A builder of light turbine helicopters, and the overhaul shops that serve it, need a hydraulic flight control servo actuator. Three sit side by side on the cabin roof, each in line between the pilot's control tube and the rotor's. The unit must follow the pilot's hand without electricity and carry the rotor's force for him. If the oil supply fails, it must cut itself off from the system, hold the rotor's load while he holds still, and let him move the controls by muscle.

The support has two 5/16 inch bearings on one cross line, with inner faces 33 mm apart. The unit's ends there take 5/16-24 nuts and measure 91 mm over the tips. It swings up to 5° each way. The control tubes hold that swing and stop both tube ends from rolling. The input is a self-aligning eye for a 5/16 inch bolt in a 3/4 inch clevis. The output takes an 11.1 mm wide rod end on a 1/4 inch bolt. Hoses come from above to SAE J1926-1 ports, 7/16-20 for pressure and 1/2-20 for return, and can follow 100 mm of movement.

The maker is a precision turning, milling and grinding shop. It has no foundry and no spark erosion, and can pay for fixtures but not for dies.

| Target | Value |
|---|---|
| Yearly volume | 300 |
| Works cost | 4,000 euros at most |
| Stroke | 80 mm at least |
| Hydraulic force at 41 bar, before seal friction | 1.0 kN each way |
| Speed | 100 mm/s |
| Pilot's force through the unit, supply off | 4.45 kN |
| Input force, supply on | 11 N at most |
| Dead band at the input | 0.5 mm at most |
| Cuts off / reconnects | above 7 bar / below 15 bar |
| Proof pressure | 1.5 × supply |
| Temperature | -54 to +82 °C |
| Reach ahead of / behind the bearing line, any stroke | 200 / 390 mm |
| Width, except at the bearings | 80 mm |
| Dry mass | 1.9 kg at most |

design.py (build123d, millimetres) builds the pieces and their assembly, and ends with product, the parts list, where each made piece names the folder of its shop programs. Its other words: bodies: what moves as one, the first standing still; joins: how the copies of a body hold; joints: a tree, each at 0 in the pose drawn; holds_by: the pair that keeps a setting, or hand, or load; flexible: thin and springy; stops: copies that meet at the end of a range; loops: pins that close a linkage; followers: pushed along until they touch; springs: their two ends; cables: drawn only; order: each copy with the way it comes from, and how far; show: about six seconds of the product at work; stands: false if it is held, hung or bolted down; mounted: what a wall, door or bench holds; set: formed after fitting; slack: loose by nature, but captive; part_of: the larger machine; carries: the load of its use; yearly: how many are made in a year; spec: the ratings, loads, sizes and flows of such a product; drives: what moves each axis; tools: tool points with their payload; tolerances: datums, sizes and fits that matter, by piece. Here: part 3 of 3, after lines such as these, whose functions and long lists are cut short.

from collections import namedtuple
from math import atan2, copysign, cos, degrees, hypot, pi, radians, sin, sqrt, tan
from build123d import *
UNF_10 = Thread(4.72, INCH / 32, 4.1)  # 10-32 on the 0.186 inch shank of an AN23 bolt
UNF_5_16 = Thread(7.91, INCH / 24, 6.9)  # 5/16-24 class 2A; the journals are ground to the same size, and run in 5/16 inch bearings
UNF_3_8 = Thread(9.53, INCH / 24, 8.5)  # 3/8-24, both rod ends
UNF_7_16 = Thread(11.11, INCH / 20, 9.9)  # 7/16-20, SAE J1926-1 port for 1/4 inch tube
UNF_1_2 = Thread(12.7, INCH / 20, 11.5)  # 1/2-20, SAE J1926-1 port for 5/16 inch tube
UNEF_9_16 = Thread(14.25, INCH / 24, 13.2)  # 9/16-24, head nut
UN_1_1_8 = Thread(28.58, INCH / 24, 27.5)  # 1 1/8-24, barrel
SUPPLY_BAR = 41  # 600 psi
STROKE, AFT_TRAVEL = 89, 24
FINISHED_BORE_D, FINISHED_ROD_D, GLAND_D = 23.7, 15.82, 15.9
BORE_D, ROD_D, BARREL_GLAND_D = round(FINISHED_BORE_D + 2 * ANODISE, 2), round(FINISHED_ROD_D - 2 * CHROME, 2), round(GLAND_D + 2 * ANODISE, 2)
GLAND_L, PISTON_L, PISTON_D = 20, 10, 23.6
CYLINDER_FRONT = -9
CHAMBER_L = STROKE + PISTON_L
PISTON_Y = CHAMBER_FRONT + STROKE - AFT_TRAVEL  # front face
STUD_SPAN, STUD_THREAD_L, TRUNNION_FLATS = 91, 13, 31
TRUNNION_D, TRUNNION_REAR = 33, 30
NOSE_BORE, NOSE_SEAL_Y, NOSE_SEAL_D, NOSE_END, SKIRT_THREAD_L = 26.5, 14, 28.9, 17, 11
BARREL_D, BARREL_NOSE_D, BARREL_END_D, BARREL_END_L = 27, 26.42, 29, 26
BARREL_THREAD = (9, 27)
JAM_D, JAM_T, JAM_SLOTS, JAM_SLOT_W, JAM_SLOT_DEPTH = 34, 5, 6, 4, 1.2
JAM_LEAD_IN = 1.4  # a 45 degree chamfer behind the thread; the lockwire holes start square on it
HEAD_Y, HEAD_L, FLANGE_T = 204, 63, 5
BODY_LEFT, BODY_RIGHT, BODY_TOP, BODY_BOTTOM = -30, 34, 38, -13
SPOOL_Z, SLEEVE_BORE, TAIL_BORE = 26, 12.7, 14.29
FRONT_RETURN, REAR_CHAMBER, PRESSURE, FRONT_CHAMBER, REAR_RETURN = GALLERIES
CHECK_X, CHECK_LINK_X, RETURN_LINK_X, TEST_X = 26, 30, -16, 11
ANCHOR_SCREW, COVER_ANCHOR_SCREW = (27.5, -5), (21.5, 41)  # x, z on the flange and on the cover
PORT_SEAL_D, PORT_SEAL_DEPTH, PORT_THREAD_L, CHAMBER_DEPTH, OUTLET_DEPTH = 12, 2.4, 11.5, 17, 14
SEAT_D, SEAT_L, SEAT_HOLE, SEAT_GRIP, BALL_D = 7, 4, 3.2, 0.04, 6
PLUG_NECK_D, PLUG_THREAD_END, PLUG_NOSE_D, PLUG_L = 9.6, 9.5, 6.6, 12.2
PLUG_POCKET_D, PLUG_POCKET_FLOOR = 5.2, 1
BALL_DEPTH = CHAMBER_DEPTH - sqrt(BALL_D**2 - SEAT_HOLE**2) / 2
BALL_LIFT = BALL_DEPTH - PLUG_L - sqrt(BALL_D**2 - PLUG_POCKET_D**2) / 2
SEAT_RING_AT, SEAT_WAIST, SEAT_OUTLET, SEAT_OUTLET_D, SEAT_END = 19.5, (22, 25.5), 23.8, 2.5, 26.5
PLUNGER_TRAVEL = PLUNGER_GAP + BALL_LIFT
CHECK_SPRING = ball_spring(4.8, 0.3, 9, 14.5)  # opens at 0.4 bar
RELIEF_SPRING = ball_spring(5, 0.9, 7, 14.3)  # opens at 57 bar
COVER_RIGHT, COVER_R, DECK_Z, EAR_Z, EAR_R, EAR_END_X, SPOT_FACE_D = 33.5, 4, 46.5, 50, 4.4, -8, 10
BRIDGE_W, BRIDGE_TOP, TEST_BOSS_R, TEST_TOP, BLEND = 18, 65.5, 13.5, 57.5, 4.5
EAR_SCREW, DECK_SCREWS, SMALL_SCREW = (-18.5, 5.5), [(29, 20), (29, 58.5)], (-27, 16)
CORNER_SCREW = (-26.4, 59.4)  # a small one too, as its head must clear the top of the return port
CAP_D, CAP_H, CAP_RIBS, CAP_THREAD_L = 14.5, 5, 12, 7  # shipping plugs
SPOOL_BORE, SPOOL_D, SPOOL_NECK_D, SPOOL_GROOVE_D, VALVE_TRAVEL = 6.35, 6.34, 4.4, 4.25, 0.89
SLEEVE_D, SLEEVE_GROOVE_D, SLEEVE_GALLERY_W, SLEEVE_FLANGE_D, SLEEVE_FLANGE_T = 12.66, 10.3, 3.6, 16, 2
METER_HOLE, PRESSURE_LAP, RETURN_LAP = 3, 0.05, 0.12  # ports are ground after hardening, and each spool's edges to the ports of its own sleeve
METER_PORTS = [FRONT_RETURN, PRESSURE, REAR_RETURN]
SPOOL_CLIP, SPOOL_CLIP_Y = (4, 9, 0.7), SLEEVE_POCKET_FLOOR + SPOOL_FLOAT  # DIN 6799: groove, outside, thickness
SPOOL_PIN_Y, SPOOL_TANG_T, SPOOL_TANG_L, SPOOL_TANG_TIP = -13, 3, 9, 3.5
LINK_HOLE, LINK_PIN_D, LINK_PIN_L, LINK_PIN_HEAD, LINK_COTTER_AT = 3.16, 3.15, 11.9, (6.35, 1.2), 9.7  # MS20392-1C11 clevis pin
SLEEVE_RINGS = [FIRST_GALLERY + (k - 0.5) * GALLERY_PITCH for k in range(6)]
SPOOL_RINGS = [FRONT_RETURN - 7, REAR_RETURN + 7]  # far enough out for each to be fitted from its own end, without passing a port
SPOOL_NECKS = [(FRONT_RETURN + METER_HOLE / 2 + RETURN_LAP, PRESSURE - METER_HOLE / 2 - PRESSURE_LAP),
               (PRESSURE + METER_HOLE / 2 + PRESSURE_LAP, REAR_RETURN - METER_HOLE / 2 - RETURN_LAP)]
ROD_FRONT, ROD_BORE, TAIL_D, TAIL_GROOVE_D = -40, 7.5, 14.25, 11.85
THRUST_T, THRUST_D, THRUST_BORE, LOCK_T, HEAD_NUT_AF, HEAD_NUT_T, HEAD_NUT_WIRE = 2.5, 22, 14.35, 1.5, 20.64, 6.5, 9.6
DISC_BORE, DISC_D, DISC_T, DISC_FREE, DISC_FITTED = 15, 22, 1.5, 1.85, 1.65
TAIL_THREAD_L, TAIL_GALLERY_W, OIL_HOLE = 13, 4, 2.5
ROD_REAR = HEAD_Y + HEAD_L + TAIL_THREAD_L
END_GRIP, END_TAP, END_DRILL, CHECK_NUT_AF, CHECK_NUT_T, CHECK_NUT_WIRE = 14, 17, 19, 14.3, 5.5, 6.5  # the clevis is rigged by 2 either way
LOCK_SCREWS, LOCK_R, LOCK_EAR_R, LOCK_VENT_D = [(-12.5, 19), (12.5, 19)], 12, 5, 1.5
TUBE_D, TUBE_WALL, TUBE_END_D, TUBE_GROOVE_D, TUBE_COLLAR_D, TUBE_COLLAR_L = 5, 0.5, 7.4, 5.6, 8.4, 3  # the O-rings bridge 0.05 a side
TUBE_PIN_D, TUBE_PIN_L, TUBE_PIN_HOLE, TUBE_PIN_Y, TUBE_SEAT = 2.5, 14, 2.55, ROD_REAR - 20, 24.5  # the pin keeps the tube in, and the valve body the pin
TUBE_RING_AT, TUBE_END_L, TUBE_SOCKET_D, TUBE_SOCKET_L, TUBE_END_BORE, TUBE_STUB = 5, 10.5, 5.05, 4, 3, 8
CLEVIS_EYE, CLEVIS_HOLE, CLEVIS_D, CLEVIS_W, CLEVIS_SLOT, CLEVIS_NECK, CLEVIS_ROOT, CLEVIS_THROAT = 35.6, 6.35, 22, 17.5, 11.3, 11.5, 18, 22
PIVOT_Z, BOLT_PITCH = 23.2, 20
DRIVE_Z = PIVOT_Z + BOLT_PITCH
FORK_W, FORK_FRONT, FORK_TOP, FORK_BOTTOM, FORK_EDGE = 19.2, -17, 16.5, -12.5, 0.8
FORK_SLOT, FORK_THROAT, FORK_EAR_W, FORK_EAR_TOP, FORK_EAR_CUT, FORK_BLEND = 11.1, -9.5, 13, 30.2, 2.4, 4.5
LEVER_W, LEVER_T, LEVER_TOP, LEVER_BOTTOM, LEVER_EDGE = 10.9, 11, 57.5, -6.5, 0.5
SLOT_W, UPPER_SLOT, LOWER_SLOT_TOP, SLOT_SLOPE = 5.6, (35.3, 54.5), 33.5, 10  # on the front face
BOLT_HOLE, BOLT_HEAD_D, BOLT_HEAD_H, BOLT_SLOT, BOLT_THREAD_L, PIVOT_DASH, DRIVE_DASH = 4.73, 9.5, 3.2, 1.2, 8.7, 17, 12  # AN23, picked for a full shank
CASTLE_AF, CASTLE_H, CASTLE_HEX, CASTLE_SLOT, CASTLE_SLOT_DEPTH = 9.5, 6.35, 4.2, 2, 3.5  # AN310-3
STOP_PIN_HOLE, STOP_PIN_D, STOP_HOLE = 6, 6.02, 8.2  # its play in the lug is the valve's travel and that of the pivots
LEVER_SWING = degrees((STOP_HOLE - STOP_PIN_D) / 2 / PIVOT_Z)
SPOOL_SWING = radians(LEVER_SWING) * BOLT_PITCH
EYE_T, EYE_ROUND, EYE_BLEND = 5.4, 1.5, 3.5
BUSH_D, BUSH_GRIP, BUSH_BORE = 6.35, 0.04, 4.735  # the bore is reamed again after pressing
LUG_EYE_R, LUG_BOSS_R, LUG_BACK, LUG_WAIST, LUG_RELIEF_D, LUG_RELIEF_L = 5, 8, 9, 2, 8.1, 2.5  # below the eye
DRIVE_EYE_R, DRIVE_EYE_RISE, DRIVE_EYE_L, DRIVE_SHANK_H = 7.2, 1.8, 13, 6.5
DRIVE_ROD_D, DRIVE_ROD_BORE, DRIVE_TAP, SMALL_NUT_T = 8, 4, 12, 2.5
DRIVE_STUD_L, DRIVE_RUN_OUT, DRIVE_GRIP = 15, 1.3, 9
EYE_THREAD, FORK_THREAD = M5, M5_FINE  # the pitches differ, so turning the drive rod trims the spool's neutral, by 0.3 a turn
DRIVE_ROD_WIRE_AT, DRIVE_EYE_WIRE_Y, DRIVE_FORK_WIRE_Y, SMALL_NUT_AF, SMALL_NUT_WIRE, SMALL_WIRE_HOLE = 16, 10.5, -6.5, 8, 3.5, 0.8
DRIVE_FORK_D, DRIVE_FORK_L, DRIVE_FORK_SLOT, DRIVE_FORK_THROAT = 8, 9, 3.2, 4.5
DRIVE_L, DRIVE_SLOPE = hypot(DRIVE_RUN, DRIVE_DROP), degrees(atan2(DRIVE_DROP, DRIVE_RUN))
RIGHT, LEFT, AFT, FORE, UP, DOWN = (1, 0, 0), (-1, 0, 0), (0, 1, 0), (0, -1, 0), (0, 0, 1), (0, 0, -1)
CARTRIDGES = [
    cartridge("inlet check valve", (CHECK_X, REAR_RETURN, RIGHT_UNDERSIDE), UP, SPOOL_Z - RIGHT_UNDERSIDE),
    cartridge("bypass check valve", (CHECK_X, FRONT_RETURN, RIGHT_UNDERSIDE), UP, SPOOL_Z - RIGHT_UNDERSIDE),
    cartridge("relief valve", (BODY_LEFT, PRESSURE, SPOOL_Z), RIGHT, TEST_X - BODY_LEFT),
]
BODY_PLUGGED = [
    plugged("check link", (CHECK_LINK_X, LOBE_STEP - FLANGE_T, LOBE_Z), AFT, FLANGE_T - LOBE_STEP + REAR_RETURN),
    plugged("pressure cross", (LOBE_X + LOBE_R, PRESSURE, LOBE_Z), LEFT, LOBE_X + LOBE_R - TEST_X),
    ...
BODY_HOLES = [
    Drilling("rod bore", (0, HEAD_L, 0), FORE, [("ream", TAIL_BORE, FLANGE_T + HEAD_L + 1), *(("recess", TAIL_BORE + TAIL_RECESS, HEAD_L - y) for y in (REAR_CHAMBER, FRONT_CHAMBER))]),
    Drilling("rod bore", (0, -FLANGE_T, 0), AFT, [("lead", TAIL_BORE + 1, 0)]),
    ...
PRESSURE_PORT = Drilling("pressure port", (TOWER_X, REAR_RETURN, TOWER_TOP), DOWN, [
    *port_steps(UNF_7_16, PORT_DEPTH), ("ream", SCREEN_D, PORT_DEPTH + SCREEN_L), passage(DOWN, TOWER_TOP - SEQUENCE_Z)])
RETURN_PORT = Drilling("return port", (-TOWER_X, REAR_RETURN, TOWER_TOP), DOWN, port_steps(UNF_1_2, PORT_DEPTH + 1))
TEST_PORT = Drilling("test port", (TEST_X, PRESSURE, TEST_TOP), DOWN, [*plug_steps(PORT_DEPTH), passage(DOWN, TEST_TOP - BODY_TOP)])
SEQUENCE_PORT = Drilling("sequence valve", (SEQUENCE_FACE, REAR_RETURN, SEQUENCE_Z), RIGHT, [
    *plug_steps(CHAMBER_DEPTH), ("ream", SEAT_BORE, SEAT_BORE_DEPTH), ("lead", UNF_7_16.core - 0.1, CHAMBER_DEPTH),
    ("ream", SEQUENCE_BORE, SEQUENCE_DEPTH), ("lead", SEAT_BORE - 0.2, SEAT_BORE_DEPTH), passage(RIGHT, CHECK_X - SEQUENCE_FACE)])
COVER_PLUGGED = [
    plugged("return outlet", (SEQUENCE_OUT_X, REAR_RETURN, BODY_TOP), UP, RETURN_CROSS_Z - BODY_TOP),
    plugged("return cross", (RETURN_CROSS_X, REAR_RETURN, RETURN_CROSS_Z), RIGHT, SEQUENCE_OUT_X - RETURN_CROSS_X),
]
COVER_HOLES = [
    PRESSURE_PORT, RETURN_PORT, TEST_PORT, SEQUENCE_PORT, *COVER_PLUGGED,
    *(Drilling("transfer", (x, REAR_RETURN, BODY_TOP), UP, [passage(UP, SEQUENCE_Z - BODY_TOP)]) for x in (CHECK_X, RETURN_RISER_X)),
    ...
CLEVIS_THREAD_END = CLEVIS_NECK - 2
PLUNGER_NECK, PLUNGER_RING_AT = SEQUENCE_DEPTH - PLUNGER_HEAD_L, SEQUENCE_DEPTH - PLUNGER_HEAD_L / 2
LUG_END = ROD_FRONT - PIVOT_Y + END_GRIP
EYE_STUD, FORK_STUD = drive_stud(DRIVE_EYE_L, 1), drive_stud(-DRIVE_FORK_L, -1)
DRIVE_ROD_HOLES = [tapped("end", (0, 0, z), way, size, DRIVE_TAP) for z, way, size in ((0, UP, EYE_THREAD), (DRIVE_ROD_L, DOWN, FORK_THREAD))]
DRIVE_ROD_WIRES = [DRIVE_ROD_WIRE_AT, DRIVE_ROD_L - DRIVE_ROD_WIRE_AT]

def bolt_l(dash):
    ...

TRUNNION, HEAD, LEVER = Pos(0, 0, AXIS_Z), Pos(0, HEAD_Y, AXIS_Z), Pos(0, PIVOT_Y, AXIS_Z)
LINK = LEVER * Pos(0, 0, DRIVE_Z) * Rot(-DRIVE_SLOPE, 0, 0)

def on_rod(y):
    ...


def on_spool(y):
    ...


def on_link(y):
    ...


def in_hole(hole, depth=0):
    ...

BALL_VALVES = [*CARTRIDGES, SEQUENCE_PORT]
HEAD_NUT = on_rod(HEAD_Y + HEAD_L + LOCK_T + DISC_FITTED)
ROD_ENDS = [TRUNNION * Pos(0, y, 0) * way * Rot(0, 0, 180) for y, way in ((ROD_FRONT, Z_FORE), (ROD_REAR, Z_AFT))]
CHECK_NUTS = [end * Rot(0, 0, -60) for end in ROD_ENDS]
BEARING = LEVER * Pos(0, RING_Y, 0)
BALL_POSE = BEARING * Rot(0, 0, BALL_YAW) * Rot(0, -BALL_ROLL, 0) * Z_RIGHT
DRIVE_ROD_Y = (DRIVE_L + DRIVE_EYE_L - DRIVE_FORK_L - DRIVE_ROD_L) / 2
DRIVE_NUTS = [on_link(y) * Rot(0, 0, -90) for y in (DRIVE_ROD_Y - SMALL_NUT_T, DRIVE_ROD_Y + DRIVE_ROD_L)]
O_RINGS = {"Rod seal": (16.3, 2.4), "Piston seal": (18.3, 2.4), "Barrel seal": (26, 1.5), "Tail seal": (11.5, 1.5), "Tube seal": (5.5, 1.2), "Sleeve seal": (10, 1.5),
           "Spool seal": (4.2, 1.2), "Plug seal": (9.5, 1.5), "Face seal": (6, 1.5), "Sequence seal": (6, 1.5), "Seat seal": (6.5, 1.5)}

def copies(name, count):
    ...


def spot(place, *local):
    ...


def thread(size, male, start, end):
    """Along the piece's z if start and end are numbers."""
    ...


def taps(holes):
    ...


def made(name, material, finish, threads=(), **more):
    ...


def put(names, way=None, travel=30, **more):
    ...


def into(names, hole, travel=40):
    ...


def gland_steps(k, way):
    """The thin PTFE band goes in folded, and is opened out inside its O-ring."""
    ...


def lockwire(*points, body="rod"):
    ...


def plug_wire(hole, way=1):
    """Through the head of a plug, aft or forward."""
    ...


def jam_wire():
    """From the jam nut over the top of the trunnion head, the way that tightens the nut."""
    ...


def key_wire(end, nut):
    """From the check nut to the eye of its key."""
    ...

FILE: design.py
def link_wire(nut, rod_y, end_y):
    """From the drive rod through its nut to the eye or fork, so that none of them can turn."""
    out, nut_y = DRIVE_ROD_D / 2 + 0.8, (LINK.inverse() * nut).position.Y + SMALL_NUT_T / 2
    points = [(-out, rod_y, 0), (0, rod_y, 0), (out, rod_y, 0), (out, (rod_y + nut_y) / 2, SMALL_NUT_WIRE / 2), *((x, nut_y, SMALL_NUT_WIRE) for x in (3, 0, -3)),
              (-out, (nut_y + end_y) / 2, SMALL_NUT_WIRE / 2), (-out, end_y, 0), (0, end_y, 0), (out, end_y, 0)]
    return lockwire(*(spot(LINK, *point) for point in points), body="drive link")


def fit(at, size, d=None, **more):
    return {"at": list(at), **({"d": d} if d else {}), "size": size, **more}


def plug_group(k, spring):
    return {"group": f"plug {k}", "steps": [put(f"Valve plug-{k}"), put(f"Plug seal-{k}", BALL_VALVES[k - 1].way), put(spring, BALL_VALVES[k - 1].way)]}


ALLOY_STEEL, LIGHT_ALLOY, STAINLESS, HARD_STAINLESS = "alloy steel 42CrMo4", "aluminium 7075-T6", "stainless steel 303", "stainless steel 420"
PALE, DARK, PLATED, OLD_GOLD = "#d9d8d2 paint", "#4b4b4c steel", "#9a9890 steel", "#93865a brass"
VALVE_NAMES = ["inlet check", "bypass check", "relief", "sequence poppet"]
VALVE_SPRINGS = ["Check spring-1", "Check spring-2", "Relief spring-1", "Check spring-3"]
VALVE_SEATS = [*copies("Valve seat", 3), "Sequence seat-1"]
PLUGGED = BODY_PLUGGED + COVER_PLUGGED
PLUG_THREAD = [thread(UNF_7_16, True, PORT_SEAL_DEPTH, PLUG_THREAD_END)]
SPHERICAL = "spherical plain bearing 5/16 x 1 1/8, high misalignment, grooved for staking"
COLD_NITRILE = "low-temperature nitrile AMS-P-83461"
LINK_AFT = Plane(on_link(0)).z_dir
STALL_FORCE = round(pi / 4 * (FINISHED_BORE_D**2 - FINISHED_ROD_D**2) * SUPPLY_BAR / 10)
PILOT_LOAD = 4450
SUPPLY_MOUTH, RETURN_MOUTH = (spot(in_hole(port, CAP_THREAD_L + 3)) for port in (PRESSURE_PORT, RETURN_PORT))
FRONT_ROOM, REAR_ROOM = (spot(TRUNNION, 0, y, (BORE_D + ROD_D) / 4) for y in (PISTON_Y - 10, PISTON_Y + PISTON_L + 10))

product = {
    "name": "Hydraulic flight control servo actuator",
    "yearly": 300,
    "part_of": "helicopter",
    "stands": False,
    "mounted": copies("Trunnion washer", 2),
    "pieces": {
        **made("Trunnion head", ALLOY_STEEL, DARK, [thread(UN_1_1_8, False, (0, TRUNNION_REAR, 0), (0, TRUNNION_REAR - SKIRT_THREAD_L, 0)),
                                                    *(thread(UNF_5_16, True, (s * STUD_SPAN / 2, 0, 0), (s * (STUD_SPAN / 2 - STUD_THREAD_L), 0, 0)) for s in (-1, 1))]),
        **made("Trunnion washer", STAINLESS, "#77746e steel"),
        **made("Barrel", LIGHT_ALLOY, "#8d8c84 aluminium", [thread(UN_1_1_8, True, *BARREL_THREAD)]),
        **made("Barrel jam nut", ALLOY_STEEL, DARK, [thread(UN_1_1_8, False, 0, JAM_T - JAM_LEAD_IN)]),
        **made("Data plate", "aluminium 5052-H32", "aluminium"),
        **made("Gland washer", STAINLESS, "stainless steel"),
        **made("Piston rod", ALLOY_STEEL, "chrome", [thread(UNF_3_8, False, ROD_FRONT, ROD_FRONT + END_TAP), thread(UNF_3_8, False, ROD_REAR, ROD_REAR - END_TAP),
                                                     thread(UNEF_9_16, True, ROD_REAR, ROD_REAR - TAIL_THREAD_L)]),
        **made("Transfer tube", "stainless steel 304", "stainless steel"),
        **made("Tube front end", "stainless steel 304", "stainless steel"),
        **made("Tube rear end", "stainless steel 304", "stainless steel"),
        **made("Thrust washer", ALLOY_STEEL, PLATED),
        **made("Head nut", ALLOY_STEEL, PLATED, [thread(UNEF_9_16, False, 0, HEAD_NUT_T)]),
        **made("Valve body", LIGHT_ALLOY, PALE, taps(BODY_HOLES)),
        **made("Valve cover", LIGHT_ALLOY, PALE, taps(COVER_HOLES)),
        **made("Valve sleeve", HARD_STAINLESS, "stainless steel"),
        **made("Spool", HARD_STAINLESS, "stainless steel"),
        **made("Valve seat", HARD_STAINLESS, "stainless steel"),
        **made("Valve plug", LIGHT_ALLOY, "aluminium", PLUG_THREAD),
        **made("Test plug", LIGHT_ALLOY, "#6674b4 aluminium", PLUG_THREAD, folder="valve_plug"),
        **made("Sequence seat", STAINLESS, "stainless steel"),
        **made("Sequence plunger", STAINLESS, "stainless steel"),
        **made("Check spring", "spring steel", "steel"),
        **made("Relief spring", "spring steel", "steel"),
        **made("Sequence spring", "spring steel", "steel"),
        **made("Locking plate", "stainless steel 304", "stainless steel"),
        **made("Output clevis", ALLOY_STEEL, PLATED, [thread(UNF_3_8, True, -END_GRIP, CLEVIS_THREAD_END)]),
        **made("Pivot lug", ALLOY_STEEL, "blackened steel", [thread(UNF_3_8, True, (0, LUG_END, 0), (0, LUG_BACK + LUG_RELIEF_L, 0))]),
        **made("Input fork", HARD_STAINLESS, "polished stainless steel"),
        **made("Valve lever", HARD_STAINLESS, "#7d7a74 steel"),
        **made("Stop pin", "case-hardening steel 16MnCr5", PLATED, set=True),  # case-hardened over a tough core; its tail stays soft, so that it flares without splitting
        **made("Pivot bush", "phosphor bronze", "bronze"),
        **made("Drive eye", ALLOY_STEEL, "nickel", [thread(EYE_THREAD, True, (0, EYE_STUD[0][1], 0), (0, DRIVE_EYE_L + DRIVE_RUN_OUT, 0))]),
        **made("Drive rod", ALLOY_STEEL, PLATED, taps(DRIVE_ROD_HOLES)),
        **made("Drive fork", ALLOY_STEEL, "nickel", [thread(FORK_THREAD, True, FORK_STUD[0][1], -DRIVE_FORK_L - DRIVE_RUN_OUT)]),
        # O-rings and scrapers are moulded in the low-temperature nitrile of aircraft hydraulics, which seals down to -54 C
        # The two spool seals, which are squeezed least, are picked for a cord within 0.04 of its size
        **{name: {"bought": f"ORING {bore}x{cord}", "material": "rubber NBR", "compound": COLD_NITRILE} for name, (bore, cord) in O_RINGS.items()},
        "Channel seal": {"bought": "PTFE channel seal for a 5/8 inch rod", "material": "PTFE", "finish": "white plastic", "flexible": True},
        "Piston cap seal": {"bought": "PTFE piston cap seal for a 15/16 inch bore", "material": "PTFE", "finish": "white plastic", "flexible": True},
        "Scraper": {"bought": f"rod scraper for a 5/8 inch rod, {COLD_NITRILE}", "material": "rubber NBR", "finish": "black rubber"},
        "Retaining ring": {"bought": "inverted-lug internal circlip JV 22 x 1", "material": "spring steel", "finish": "blackened steel", "flexible": True},
        "Expansion plug": {"bought": "expansion plug 0.187 inch, short", "material": "aluminium 6061-T6", "finish": "#6f6650 aluminium"},
        "Valve ball": {"bought": f"BALL {BALL_D}"},
        "Inlet screen": {"bought": "press-in safety screen 8 mm, 100 micron", "material": "stainless steel 304", "finish": "stainless steel"},
        "Pressure shipping plug": {"bought": "threaded shipping plug 7/16-20", "material": "LDPE", "finish": "#e5202c plastic", "threads": [thread(UNF_7_16, True, 0, CAP_THREAD_L)]},
        "Return shipping plug": {"bought": "threaded shipping plug 1/2-20", "material": "LDPE", "finish": "#e5202c plastic", "threads": [thread(UNF_1_2, True, 0, CAP_THREAD_L)]},
        # These cap screws are bought with knurled heads, drilled for lockwire
        "Long cover screw": {"bought": "ISO4762 M5x20", "finish": "stainless steel"},
        "Cover screw": {"bought": "ISO4762 M5x16", "finish": "stainless steel"},
        "Small cover screw": {"bought": "ISO4762 M3x16", "finish": "stainless steel"},
        "Lockwire screw": {"bought": "ISO4762 M3x5", "finish": "stainless steel"},
        "Plate screw": {"bought": "ISO4762 M4x8", "finish": "stainless steel"},
        "Check nut": {"bought": "NAS509-6 drilled check nut 3/8-24", "material": "steel", "finish": OLD_GOLD, "threads": [thread(UNF_3_8, False, 0, CHECK_NUT_T)]},
        "Rod end key": {"bought": "NAS559 rod end locking key for a 3/8 inch shank", "material": "steel", "finish": PLATED},
        **{name: {"bought": f"thin nut M5 x {size.pitch}, drilled for lockwire", "material": "steel", "finish": PLATED, "threads": [thread(size, False, 0, SMALL_NUT_T)]}
           for name, size in (("Drive nut", EYE_THREAD), ("Fine drive nut", FORK_THREAD))},
        "Disc spring": {"bought": f"disc spring {DISC_D} x {DISC_BORE} x {DISC_T}, free height {DISC_FREE}", "material": "stainless spring steel 301", "finish": "stainless steel"},
        "Tube pin": {"bought": f"ISO2338 {TUBE_PIN_D}x{TUBE_PIN_L}"},
        "Spool clip": {"bought": f"DIN6799 {SPOOL_CLIP[0]}", "finish": "stainless steel", "flexible": True},
        "Link pin": {"bought": "MS20392-1C11 clevis pin, 1/8 inch", "material": "steel", "finish": PLATED},
        "Link washer": {"bought": "AN960-4 washer", "material": "steel", "finish": PLATED},
        "Bearing race": {"bought": SPHERICAL, "material": "stainless steel 420", "finish": "stainless steel", "grams": 28, "set": True},
        "Bearing ball": {"bought": SPHERICAL, "material": "stainless steel 420", "finish": "chrome", "grams": 19},
        **{name: {"bought": f"AN23-{dash} clevis bolt 10-32, drilled", "material": "steel", "finish": "#625e57 steel", "threads": [thread(UNF_10, True, -bolt_l(dash), BOLT_THREAD_L - bolt_l(dash))]}
           for name, dash in (("Pivot bolt", PIVOT_DASH), ("Drive bolt", DRIVE_DASH))},
        "Bolt washer": {"bought": "AN960-10L washer", "material": "steel", "finish": "#625e57 steel"},
        # The castellated nuts are run up finger tight and locked by their cotter pins, so that the bolts clamp nothing
        "Castle nut": {"bought": "AN310-3 castellated nut 10-32", "material": "steel", "finish": OLD_GOLD, "threads": [thread(UNF_10, False, 0, CASTLE_H)]},
        **{name: {"bought": f"MS24665 cotter pin 1/16 x {length}", "material": "stainless steel 304", "finish": "stainless steel", "flexible": True}
           for name, length in (("Cotter pin", "3/4"), ("Link cotter", "3/8"))},
    },
    "bodies": {
        "airframe": copies("Trunnion washer", 2),
        "cylinder": ["Trunnion head-1", "Barrel-1", "Barrel jam nut-1", "Data plate-1", "Barrel seal-1",
                     *(c for name in ("Rod seal", "Channel seal", "Scraper", "Gland washer", "Retaining ring") for c in copies(name, 2))],
        "rod": [*(f"{name}-1" for name in (
            "Piston rod", "Piston seal", "Piston cap seal", "Transfer tube", "Tube front end", "Tube rear end", "Thrust washer", "Valve body", "Valve cover", "Relief spring",
            "Test plug", "Sequence seat", "Sequence spring", "Seat seal", "Inlet screen", "Pressure shipping plug", "Return shipping plug", "Long cover screw",
            "Tube pin", "Valve sleeve", "Locking plate", "Disc spring", "Head nut", "Output clevis", "Pivot lug", "Pivot bush")),
            *(c for name, count in (("Tail seal", 3), ("Tube seal", 4), ("Expansion plug", len(PLUGGED)), ("Face seal", 3), ("Valve seat", 3), ("Check spring", 3), ("Valve plug", 4),
                                    ("Plug seal", 5), ("Cover screw", 2), ("Small cover screw", 2), ("Sleeve seal", 6), ("Plate screw", 2), ("Lockwire screw", 2), ("Check nut", 2), ("Rod end key", 2)) for c in copies(name, count))],
        "lever": ["Input fork-1", "Valve lever-1", "Stop pin-1", "Bearing race-1", "Pivot bolt-1", "Drive bolt-1", *copies("Bolt washer", 2), *copies("Castle nut", 2), *copies("Cotter pin", 2)],
        "input ball": ["Bearing ball-1"],
        "drive link": ["Drive eye-1", "Pivot bush-2", "Drive rod-1", "Drive fork-1", "Drive nut-1", "Fine drive nut-1", "Link pin-1", "Link washer-1", "Link cotter-1"],
        "spool": ["Spool-1", *copies("Spool seal", 2), "Spool clip-1"],
        "plunger": ["Sequence plunger-1", "Sequence seal-1"],
        **{f"{name} ball": [ball] for name, ball in zip(VALVE_NAMES, copies("Valve ball", 4))},
    },
    "joins": [
        ["Data plate-1", "Barrel-1", "glue"],
        ["Transfer tube-1", "Tube front end-1", "braze"],
        ["Transfer tube-1", "Tube rear end-1", "braze"],
        # Each expansion plug slips in, and its own pin is driven to spread it into a metal seal
        *([plug, "Valve body-1" if hole in BODY_PLUGGED else "Valve cover-1", "press"] for plug, hole in zip(copies("Expansion plug", len(PLUGGED)), PLUGGED)),
        *([seat, "Valve body-1", "press"] for seat in VALVE_SEATS[:3]),
        ["Inlet screen-1", "Valve cover-1", "press"],
        ["Pivot bush-1", "Pivot lug-1", "press"],
        ["Pivot bush-2", "Drive eye-1", "press"],
        ["Bearing race-1", "Input fork-1", "stake"],
        ["Stop pin-1", "Input fork-1", "stake"],
        ["Stop pin-1", "Valve lever-1", "press"],
    ],
    "joints": [
        # A free pivot: the helicopter's control tubes set its swing, and also keep the rod from turning in the cylinder
        {"name": "trunnion", "type": "hinge", "on": "airframe", "moves": "cylinder", "at": spot(TRUNNION), "axis": RIGHT, "range": [-5, 5], "holds_by": "load"},
        {"name": "stroke", "type": "slide", "on": "cylinder", "moves": "rod", "at": spot(on_rod(PISTON_Y)), "axis": AFT, "range": [AFT_TRAVEL - STROKE, AFT_TRAVEL]},
        {"name": "input", "type": "hinge", "on": "rod", "moves": "lever", "at": spot(LEVER, 0, 0, PIVOT_Z), "axis": RIGHT, "range": [-LEVER_SWING, LEVER_SWING], "holds_by": "hand"},
        {"name": "input bearing", "type": "ball", "on": "lever", "moves": "input ball", "at": spot(BEARING), "axis": list(Plane(BALL_POSE).z_dir), "slack": True},
        {"name": "link", "type": "hinge", "on": "lever", "moves": "drive link", "at": spot(LINK), "axis": RIGHT},
        {"name": "spool", "type": "slide", "on": "rod", "moves": "spool", "at": spot(on_spool(PRESSURE)), "axis": AFT, "range": [-SPOOL_SWING, SPOOL_SWING]},
        {"name": "sequence", "type": "slide", "on": "rod", "moves": "plunger", "at": spot(in_hole(SEQUENCE_PORT, PLUNGER_RING_AT)), "axis": LEFT, "range": [0, PLUNGER_TRAVEL], "holds_by": "load"},
        *({"name": name, "type": "slide", "on": "rod", "moves": f"{name} ball", "at": spot(in_hole(hole, BALL_DEPTH)), "axis": list(-Vector(hole.way)), "range": [0, BALL_LIFT], "holds_by": "load"}
          for name, hole in zip(VALVE_NAMES, BALL_VALVES)),
    ],
    "loops": [{"between": ["drive link", "spool"], "at": spot(on_spool(SPOOL_PIN_Y)), "axis": RIGHT}],
    "followers": [{"joint": "sequence poppet", "between": ["Valve ball-4", "Sequence plunger-1"], "toward": -1}],

    "stops": [
        {"joint": "stroke", "at": AFT_TRAVEL - STROKE, "between": ["Piston rod-1", "Trunnion head-1"]},
        {"joint": "stroke", "at": AFT_TRAVEL, "between": ["Piston rod-1", "Barrel-1"]},
        *({"joint": "input", "at": side * LEVER_SWING, "between": ["Stop pin-1", "Pivot lug-1"]} for side in (-1, 1)),
        {"joint": "sequence", "at": 0, "between": ["Sequence plunger-1", "Valve cover-1"]},
        {"joint": "sequence", "at": PLUNGER_TRAVEL, "between": ["Sequence plunger-1", "Sequence seat-1"]},
        *(stop for k in range(3) for stop in ({"joint": VALVE_NAMES[k], "at": 0, "between": [f"Valve ball-{k + 1}", VALVE_SEATS[k]]},
                                              {"joint": VALVE_NAMES[k], "at": BALL_LIFT, "between": [f"Valve ball-{k + 1}", f"Valve plug-{k + 1}"]})),
    ],
    "springs": [
        *({"copy": spring, "from": ["rod", spot(in_hole(hole, PLUG_POCKET_FLOOR))],
           "to": [f"{name} ball", spot(in_hole(hole, PLUG_POCKET_FLOOR + (RELIEF_SPRING if name == "relief" else CHECK_SPRING).fitted))]}
          for name, spring, hole in zip(VALVE_NAMES, VALVE_SPRINGS, BALL_VALVES)),
        # The sequence seat is not fixed: trapped oil that warms up pushes it against this spring, and vents at 9 bar
        {"copy": "Sequence spring-1", "from": ["rod", spot(in_hole(SEQUENCE_PORT, SEAT_END))], "to": ["plunger", spot(in_hole(SEQUENCE_PORT, PLUNGER_NECK))]},
    ],
    "tools": [{"on": "Output clevis-1", "at": spot(on_rod(ROD_REAR + CLEVIS_EYE)), "payload_kg": 0.5}],
    "drives": [{"joint": "stroke", "by": ["Barrel-1", "Piston rod-1"], "rated": STALL_FORCE, "peak": STALL_FORCE, "speed": 100}],  # pressure times area; the seals take about 35 N of it
    "order": [
        {"group": "barrel", "steps": [put("Barrel-1"), *gland_steps(2, AFT), put("Data plate-1", UP), put("Barrel jam nut-1", FORE, 40)]},
        {"group": "trunnion", "steps": [put("Trunnion head-1"), put("Barrel seal-1", AFT), *gland_steps(1, FORE)]},
        {"group": "tube", "steps": [put("Transfer tube-1"), put("Tube front end-1", FORE), put("Tube rear end-1", AFT), put(["Tube seal-1", "Tube seal-2"], FORE), put(["Tube seal-3", "Tube seal-4"], AFT, 40)]},
        {"group": "rod", "steps": [put("Piston rod-1"), put("Piston seal-1", FORE, 120), put("Piston cap seal-1", in_place="opened"), put(copies("Tail seal", 3), AFT, 80), put("@tube", AFT, 220), put("Tube pin-1", RIGHT)]},
        {"group": "sleeve", "steps": [put("Valve sleeve-1"), put(copies("Sleeve seal", 6), FORE, 60)]},
        {"group": "spool", "steps": [put("Spool-1"), put("Spool seal-2", AFT)]},
        *(plug_group(k + 1, spring) for k, spring in enumerate(VALVE_SPRINGS)),
        {"group": "test plug", "steps": [put("Test plug-1"), put("Plug seal-5", DOWN)]},
        {"group": "plunger", "steps": [put("Sequence plunger-1"), put("Sequence seal-1", RIGHT), put("Sequence spring-1", LEFT)]},
        {"group": "sequence seat", "steps": [put("Sequence seat-1"), put("Seat seal-1", RIGHT)]},
        {"group": "cover", "steps": [
            put("Valve cover-1"), *(into(f"Expansion plug-{PLUGGED.index(hole) + 1}", hole, 20) for hole in COVER_PLUGGED),
            *(into(name, SEQUENCE_PORT, 60) for name in ("@plunger", "@sequence seat", "Valve ball-4", "@plug 4")), into("Inlet screen-1", PRESSURE_PORT), into("@test plug", TEST_PORT)]},
        {"group": "head", "steps": [
            put("Valve body-1"), *(into(f"Expansion plug-{k + 1}", hole, 20) for k, hole in enumerate(BODY_PLUGGED)),
            *(into(name, hole) for k, hole in enumerate(CARTRIDGES, 1) for name in (f"Valve seat-{k}", f"Valve ball-{k}", f"@plug {k}")),
            put("@sleeve", AFT, 70), put("@spool", AFT, 90),
            put("Spool seal-1", FORE),  # with the spool pushed 4 forward, so that its groove stands out of the sleeve
            put("Spool clip-1", AFT),  # likewise, with the spool pushed 3.5 aft
            put(copies("Face seal", 3), UP), put("@cover", UP),
            put(["Long cover screw-1", *copies("Cover screw", 2), *copies("Small cover screw", 2)], UP, 50), put(copies("Lockwire screw", 2), FORE)]},
        {"group": "output", "steps": [put("Output clevis-1"), put("Check nut-2", FORE), put("Rod end key-2", FORE)]},
        {"group": "lug", "steps": [put("Pivot lug-1"), put("Pivot bush-1", LEFT), put("Check nut-1", AFT), put("Rod end key-1", AFT)]},
        {"group": "fork", "steps": [put("Input fork-1"), put(["Bearing race-1", "Bearing ball-1"], RIGHT)]},
        {"group": "link eye", "steps": [put("Drive eye-1"), put("Pivot bush-2", LEFT), put("Drive nut-1", LINK_AFT)]},
        {"group": "link fork", "steps": [put("Drive fork-1"), put("Fine drive nut-1", -LINK_AFT)]},
        {"group": "drive link", "steps": [put("Drive rod-1"), put("@link eye", -LINK_AFT), put("@link fork", LINK_AFT)]},
        put("@barrel"), put("@rod", FORE, 280), put("@trunnion", FORE, 80),
        put("Thrust washer-1", AFT, 90), put("@head", AFT, 100), put("Locking plate-1", AFT), put(copies("Plate screw", 2), AFT), put("Disc spring-1", AFT), put("Head nut-1", AFT),
        put("@output", AFT), put("@lug", FORE), put("@drive link", UP), put("Link pin-1", RIGHT), put("Link washer-1", LEFT), put("Link cotter-1", in_place="opened"),
        # The stop pin is pressed and flared with 0.1 shims between fork, lever and lug, so that the lug stays free
        put("Valve lever-1", FORE), put("@fork", FORE), put("Stop pin-1", RIGHT), put(["Pivot bolt-1", "Drive bolt-1"], RIGHT, 40),
        put(copies("Bolt washer", 2), LEFT), put(copies("Castle nut", 2), LEFT), put(copies("Cotter pin", 2), in_place="opened"),
        put("Trunnion washer-1", LEFT, 40), put("Trunnion washer-2", RIGHT, 40),
        put(["Pressure shipping plug-1", "Return shipping plug-1"], UP),
    ],
    "show": [
        {"move": {"sequence": PLUNGER_TRAVEL, "inlet check": BALL_LIFT, "input": -LEVER_SWING}, "seconds": 0.5},
        {"move": {"stroke": AFT_TRAVEL - STROKE + 2, "trunnion": 3}, "seconds": 1.4},
        {"move": {"input": LEVER_SWING}, "seconds": 0.4},
        {"move": {"stroke": AFT_TRAVEL - 2, "trunnion": -3}, "seconds": 1.8},
        {"move": {"input": -LEVER_SWING}, "seconds": 0.4},
        {"move": {"stroke": 0, "trunnion": 0}, "seconds": 1},
        {"move": {"input": 0, "inlet check": 0, "sequence": 0}, "seconds": 0.5},
    ],
    "tolerances": {
        # Sleeve and spool are a matched pair; each lap holds within 0.015
        "Valve sleeve": {"general": "ISO 2768-fH", "features": [
            fit((0, 0, PRESSURE + 4), "H5", SPOOL_BORE, ra=0.1), fit((0, 0, PRESSURE + 3), "h7", SLEEVE_D),
            *(fit(((SPOOL_BORE + SLEEVE_GROOVE_D) / 4, 0, y), "H6", METER_HOLE, position=0.01) for y in METER_PORTS)]},
        "Spool": {"general": "ISO 2768-fH", "features": [
            fit((0, 0, PRESSURE), "h5", SPOOL_D, ra=0.1), fit((0, 0, SPOOL_PIN_Y), "H6", LINK_HOLE),
            *(fit((0, 0, y), "js7", SPOOL_GROOVE_D, ra=0.4) for y in SPOOL_RINGS),
            *({"at": [(SPOOL_D + SPOOL_NECK_D) / 4, 0, y], "place": 0.005} for neck in SPOOL_NECKS for y in neck)]},
        # Rod and barrel: sizes before coating, roughness after polishing
        "Piston rod": {"features": [fit((ROD_D / 2, 0, 0), "h6", ra=0.2), fit((0, 0, PISTON_Y + 2), "h7", PISTON_D), fit((0, 0, HEAD_Y), "h7", TAIL_D)]},
        "Barrel": {"features": [fit((0, 0, CHAMBER_L / 2), "H7", BORE_D, ra=0.4), fit((0, 0, CHAMBER_L + 6), "H7", BARREL_GLAND_D, ra=0.4), fit((BARREL_NOSE_D / 2, 0, 4), "h7")]},
        "Trunnion head": {"features": [fit((0, CYLINDER_FRONT + 14, 0), "H7", GLAND_D, ra=0.4), fit((0, NOSE_END - 1, 0), "H7", NOSE_BORE),
                                       *(fit((side * STUD_SPAN / 4, 0, 0), "h6", UNF_5_16.d, ra=0.4) for side in (-1, 1))]},
        "Valve body": {"features": [fit((0, PRESSURE, 0), "H7", TAIL_BORE, ra=0.8), fit((0, SLEEVE_RINGS[2], SPOOL_Z), "H7", SLEEVE_BORE, ra=0.8)]},
        **{name: {"features": [fit((0, 0, TUBE_RING_AT / 2 + 0.5), "h8", TUBE_END_D)]} for name in ("Tube front end", "Tube rear end")},
        # Fork and lever share the pivot bolt and the stop pin, so their holes are jig-ground
        "Input fork": {"features": [*(fit(((FORK_W + FORK_SLOT) / 4, 0, z), "H6", d, position=0.01) for z, d in ((PIVOT_Z, BOLT_HOLE), (0, STOP_PIN_HOLE))),
                                    *({"at": [side * FORK_SLOT / 2, 0, PIVOT_Z / 2], "place": 0.04} for side in (-1, 1))]},
        "Valve lever": {"features": [*(fit(((LEVER_W + SLOT_W) / 4, 0, z), "H6", d, position=0.01) for z, d in ((PIVOT_Z, BOLT_HOLE), (DRIVE_Z, BOLT_HOLE), (0, STOP_PIN_HOLE))),
                                     *({"at": [side * LEVER_W / 2, 0, PIVOT_Z / 2], "place": 0.04} for side in (-1, 1))]},
        "Stop pin": {"features": [fit((0, 0, FORK_W / 2), "h7", STOP_PIN_D)]},  # before plating
        "Pivot bush": {"features": [fit((0, 0, EYE_T / 2), "H7", BUSH_BORE)]},
    },
    "carries": [{"on": ["Output clevis-1"], "newtons": STALL_FORCE, "way": FORE}],
    # There is no electric part. Oil at 41 bar and 1.5 l/min comes from the helicopter's pump, and its solenoid valve is the stop circuit. These are lockwires.
    "cables": [
        lockwire((EAR_SCREW[0] - 4.2, EAR_SCREW[1], EAR_Z + 3), (SMALL_SCREW[0] - 1, 7, EAR_Z + 1), (SMALL_SCREW[0] - 3, SMALL_SCREW[1] - 1.5, DECK_Z + 3.2),
                 (SMALL_SCREW[0] - 2.7, SMALL_SCREW[1] + 0.5, DECK_Z + 1.5)),
        lockwire((DECK_SCREWS[0][0] + 4.2, DECK_SCREWS[0][1], DECK_Z + 3), (COVER_RIGHT, REAR_RETURN, DECK_Z + 2), (DECK_SCREWS[1][0] + 4.2, DECK_SCREWS[1][1], DECK_Z + 3)),
        lockwire(*plug_wire(TEST_PORT, -1), (TEST_X + 2, PRESSURE - TEST_BOSS_R, TEST_TOP + 1), (TEST_X + 1, 0, DECK_Z + 1.5), (TEST_X + 3, -1.8, COVER_ANCHOR_SCREW[1] + 1),
                 (COVER_ANCHOR_SCREW[0] - 2.7, -1.8, COVER_ANCHOR_SCREW[1])),
        lockwire(*plug_wire(CARTRIDGES[2]), (BODY_LEFT - 2, PRESSURE + 9, BODY_TOP), *plug_wire(SEQUENCE_PORT), (CORNER_SCREW[0] - 2.7, CORNER_SCREW[1], DECK_Z + 1.5)),
        lockwire((ANCHOR_SCREW[0], -FLANGE_T - 1.5, ANCHOR_SCREW[1] - 2.7), (ANCHOR_SCREW[0], -FLANGE_T - 1.5, BODY_BOTTOM), (ANCHOR_SCREW[0], -FLANGE_T + 0.5, BODY_BOTTOM - 1.2),
                 (ANCHOR_SCREW[0], 0, BODY_BOTTOM - 1.2), (ANCHOR_SCREW[0] + 1, 1.8, BODY_BOTTOM + 1), *plug_wire(CARTRIDGES[1]), *plug_wire(CARTRIDGES[0])),
        lockwire(*(spot(HEAD_NUT, HEAD_NUT_WIRE, y, HEAD_NUT_T / 2) for y in (6, 0, -6)), (LOCK_SCREWS[1][0], HEAD_L + LOCK_T + 2, LOCK_SCREWS[1][1] - 3.5)),
        lockwire(*((x - copysign(3.5, x), HEAD_L + LOCK_T + 2, z) for x, z in LOCK_SCREWS)),
        jam_wire(),
        *(key_wire(end, nut) for end, nut in zip(ROD_ENDS, CHECK_NUTS)),
        *(link_wire(nut, DRIVE_ROD_Y + z, y) for nut, z, y in zip(DRIVE_NUTS, DRIVE_ROD_WIRES, (DRIVE_EYE_WIRE_Y, DRIVE_L + DRIVE_FORK_WIRE_Y))),
    ],
    "spec": {
        "grams": 1500,
        "celsius": [-54, 82],
        "use": "vehicle",
        "mates": [["Valve cover-1", "7/16-20"], ["Valve cover-1", "1/2-20"], ["Trunnion head-1", "5/16-24"]],
        "work": [{"drive": "input", "by": "hand", "out": "spool", "travel": 2 * VALVE_TRAVEL, "newtons": 11}],
        "loads": [{"on": "Output clevis-1", "newtons": PILOT_LOAD, "way": AFT}, {"on": "Input fork-1", "newtons": PILOT_LOAD, "way": AFT, "at": spot(BEARING)},
                  *({"in": name, "bar": 1.5 * SUPPLY_BAR} for name in ("Barrel-1", "Valve body-1"))],
        "flows": [
            {"of": "oil", "bar": SUPPLY_BAR, "in": SUPPLY_MOUTH, "out": FRONT_ROOM, "open": {"input": LEVER_SWING, "inlet check": BALL_LIFT}, "shut": {"input": -LEVER_SWING, "inlet check": BALL_LIFT}},
            {"of": "oil", "bar": SUPPLY_BAR, "in": REAR_ROOM, "out": RETURN_MOUTH, "open": {"input": LEVER_SWING, "sequence": PLUNGER_TRAVEL}, "shut": {"input": LEVER_SWING, "sequence": 0}},
        ],
    },
}
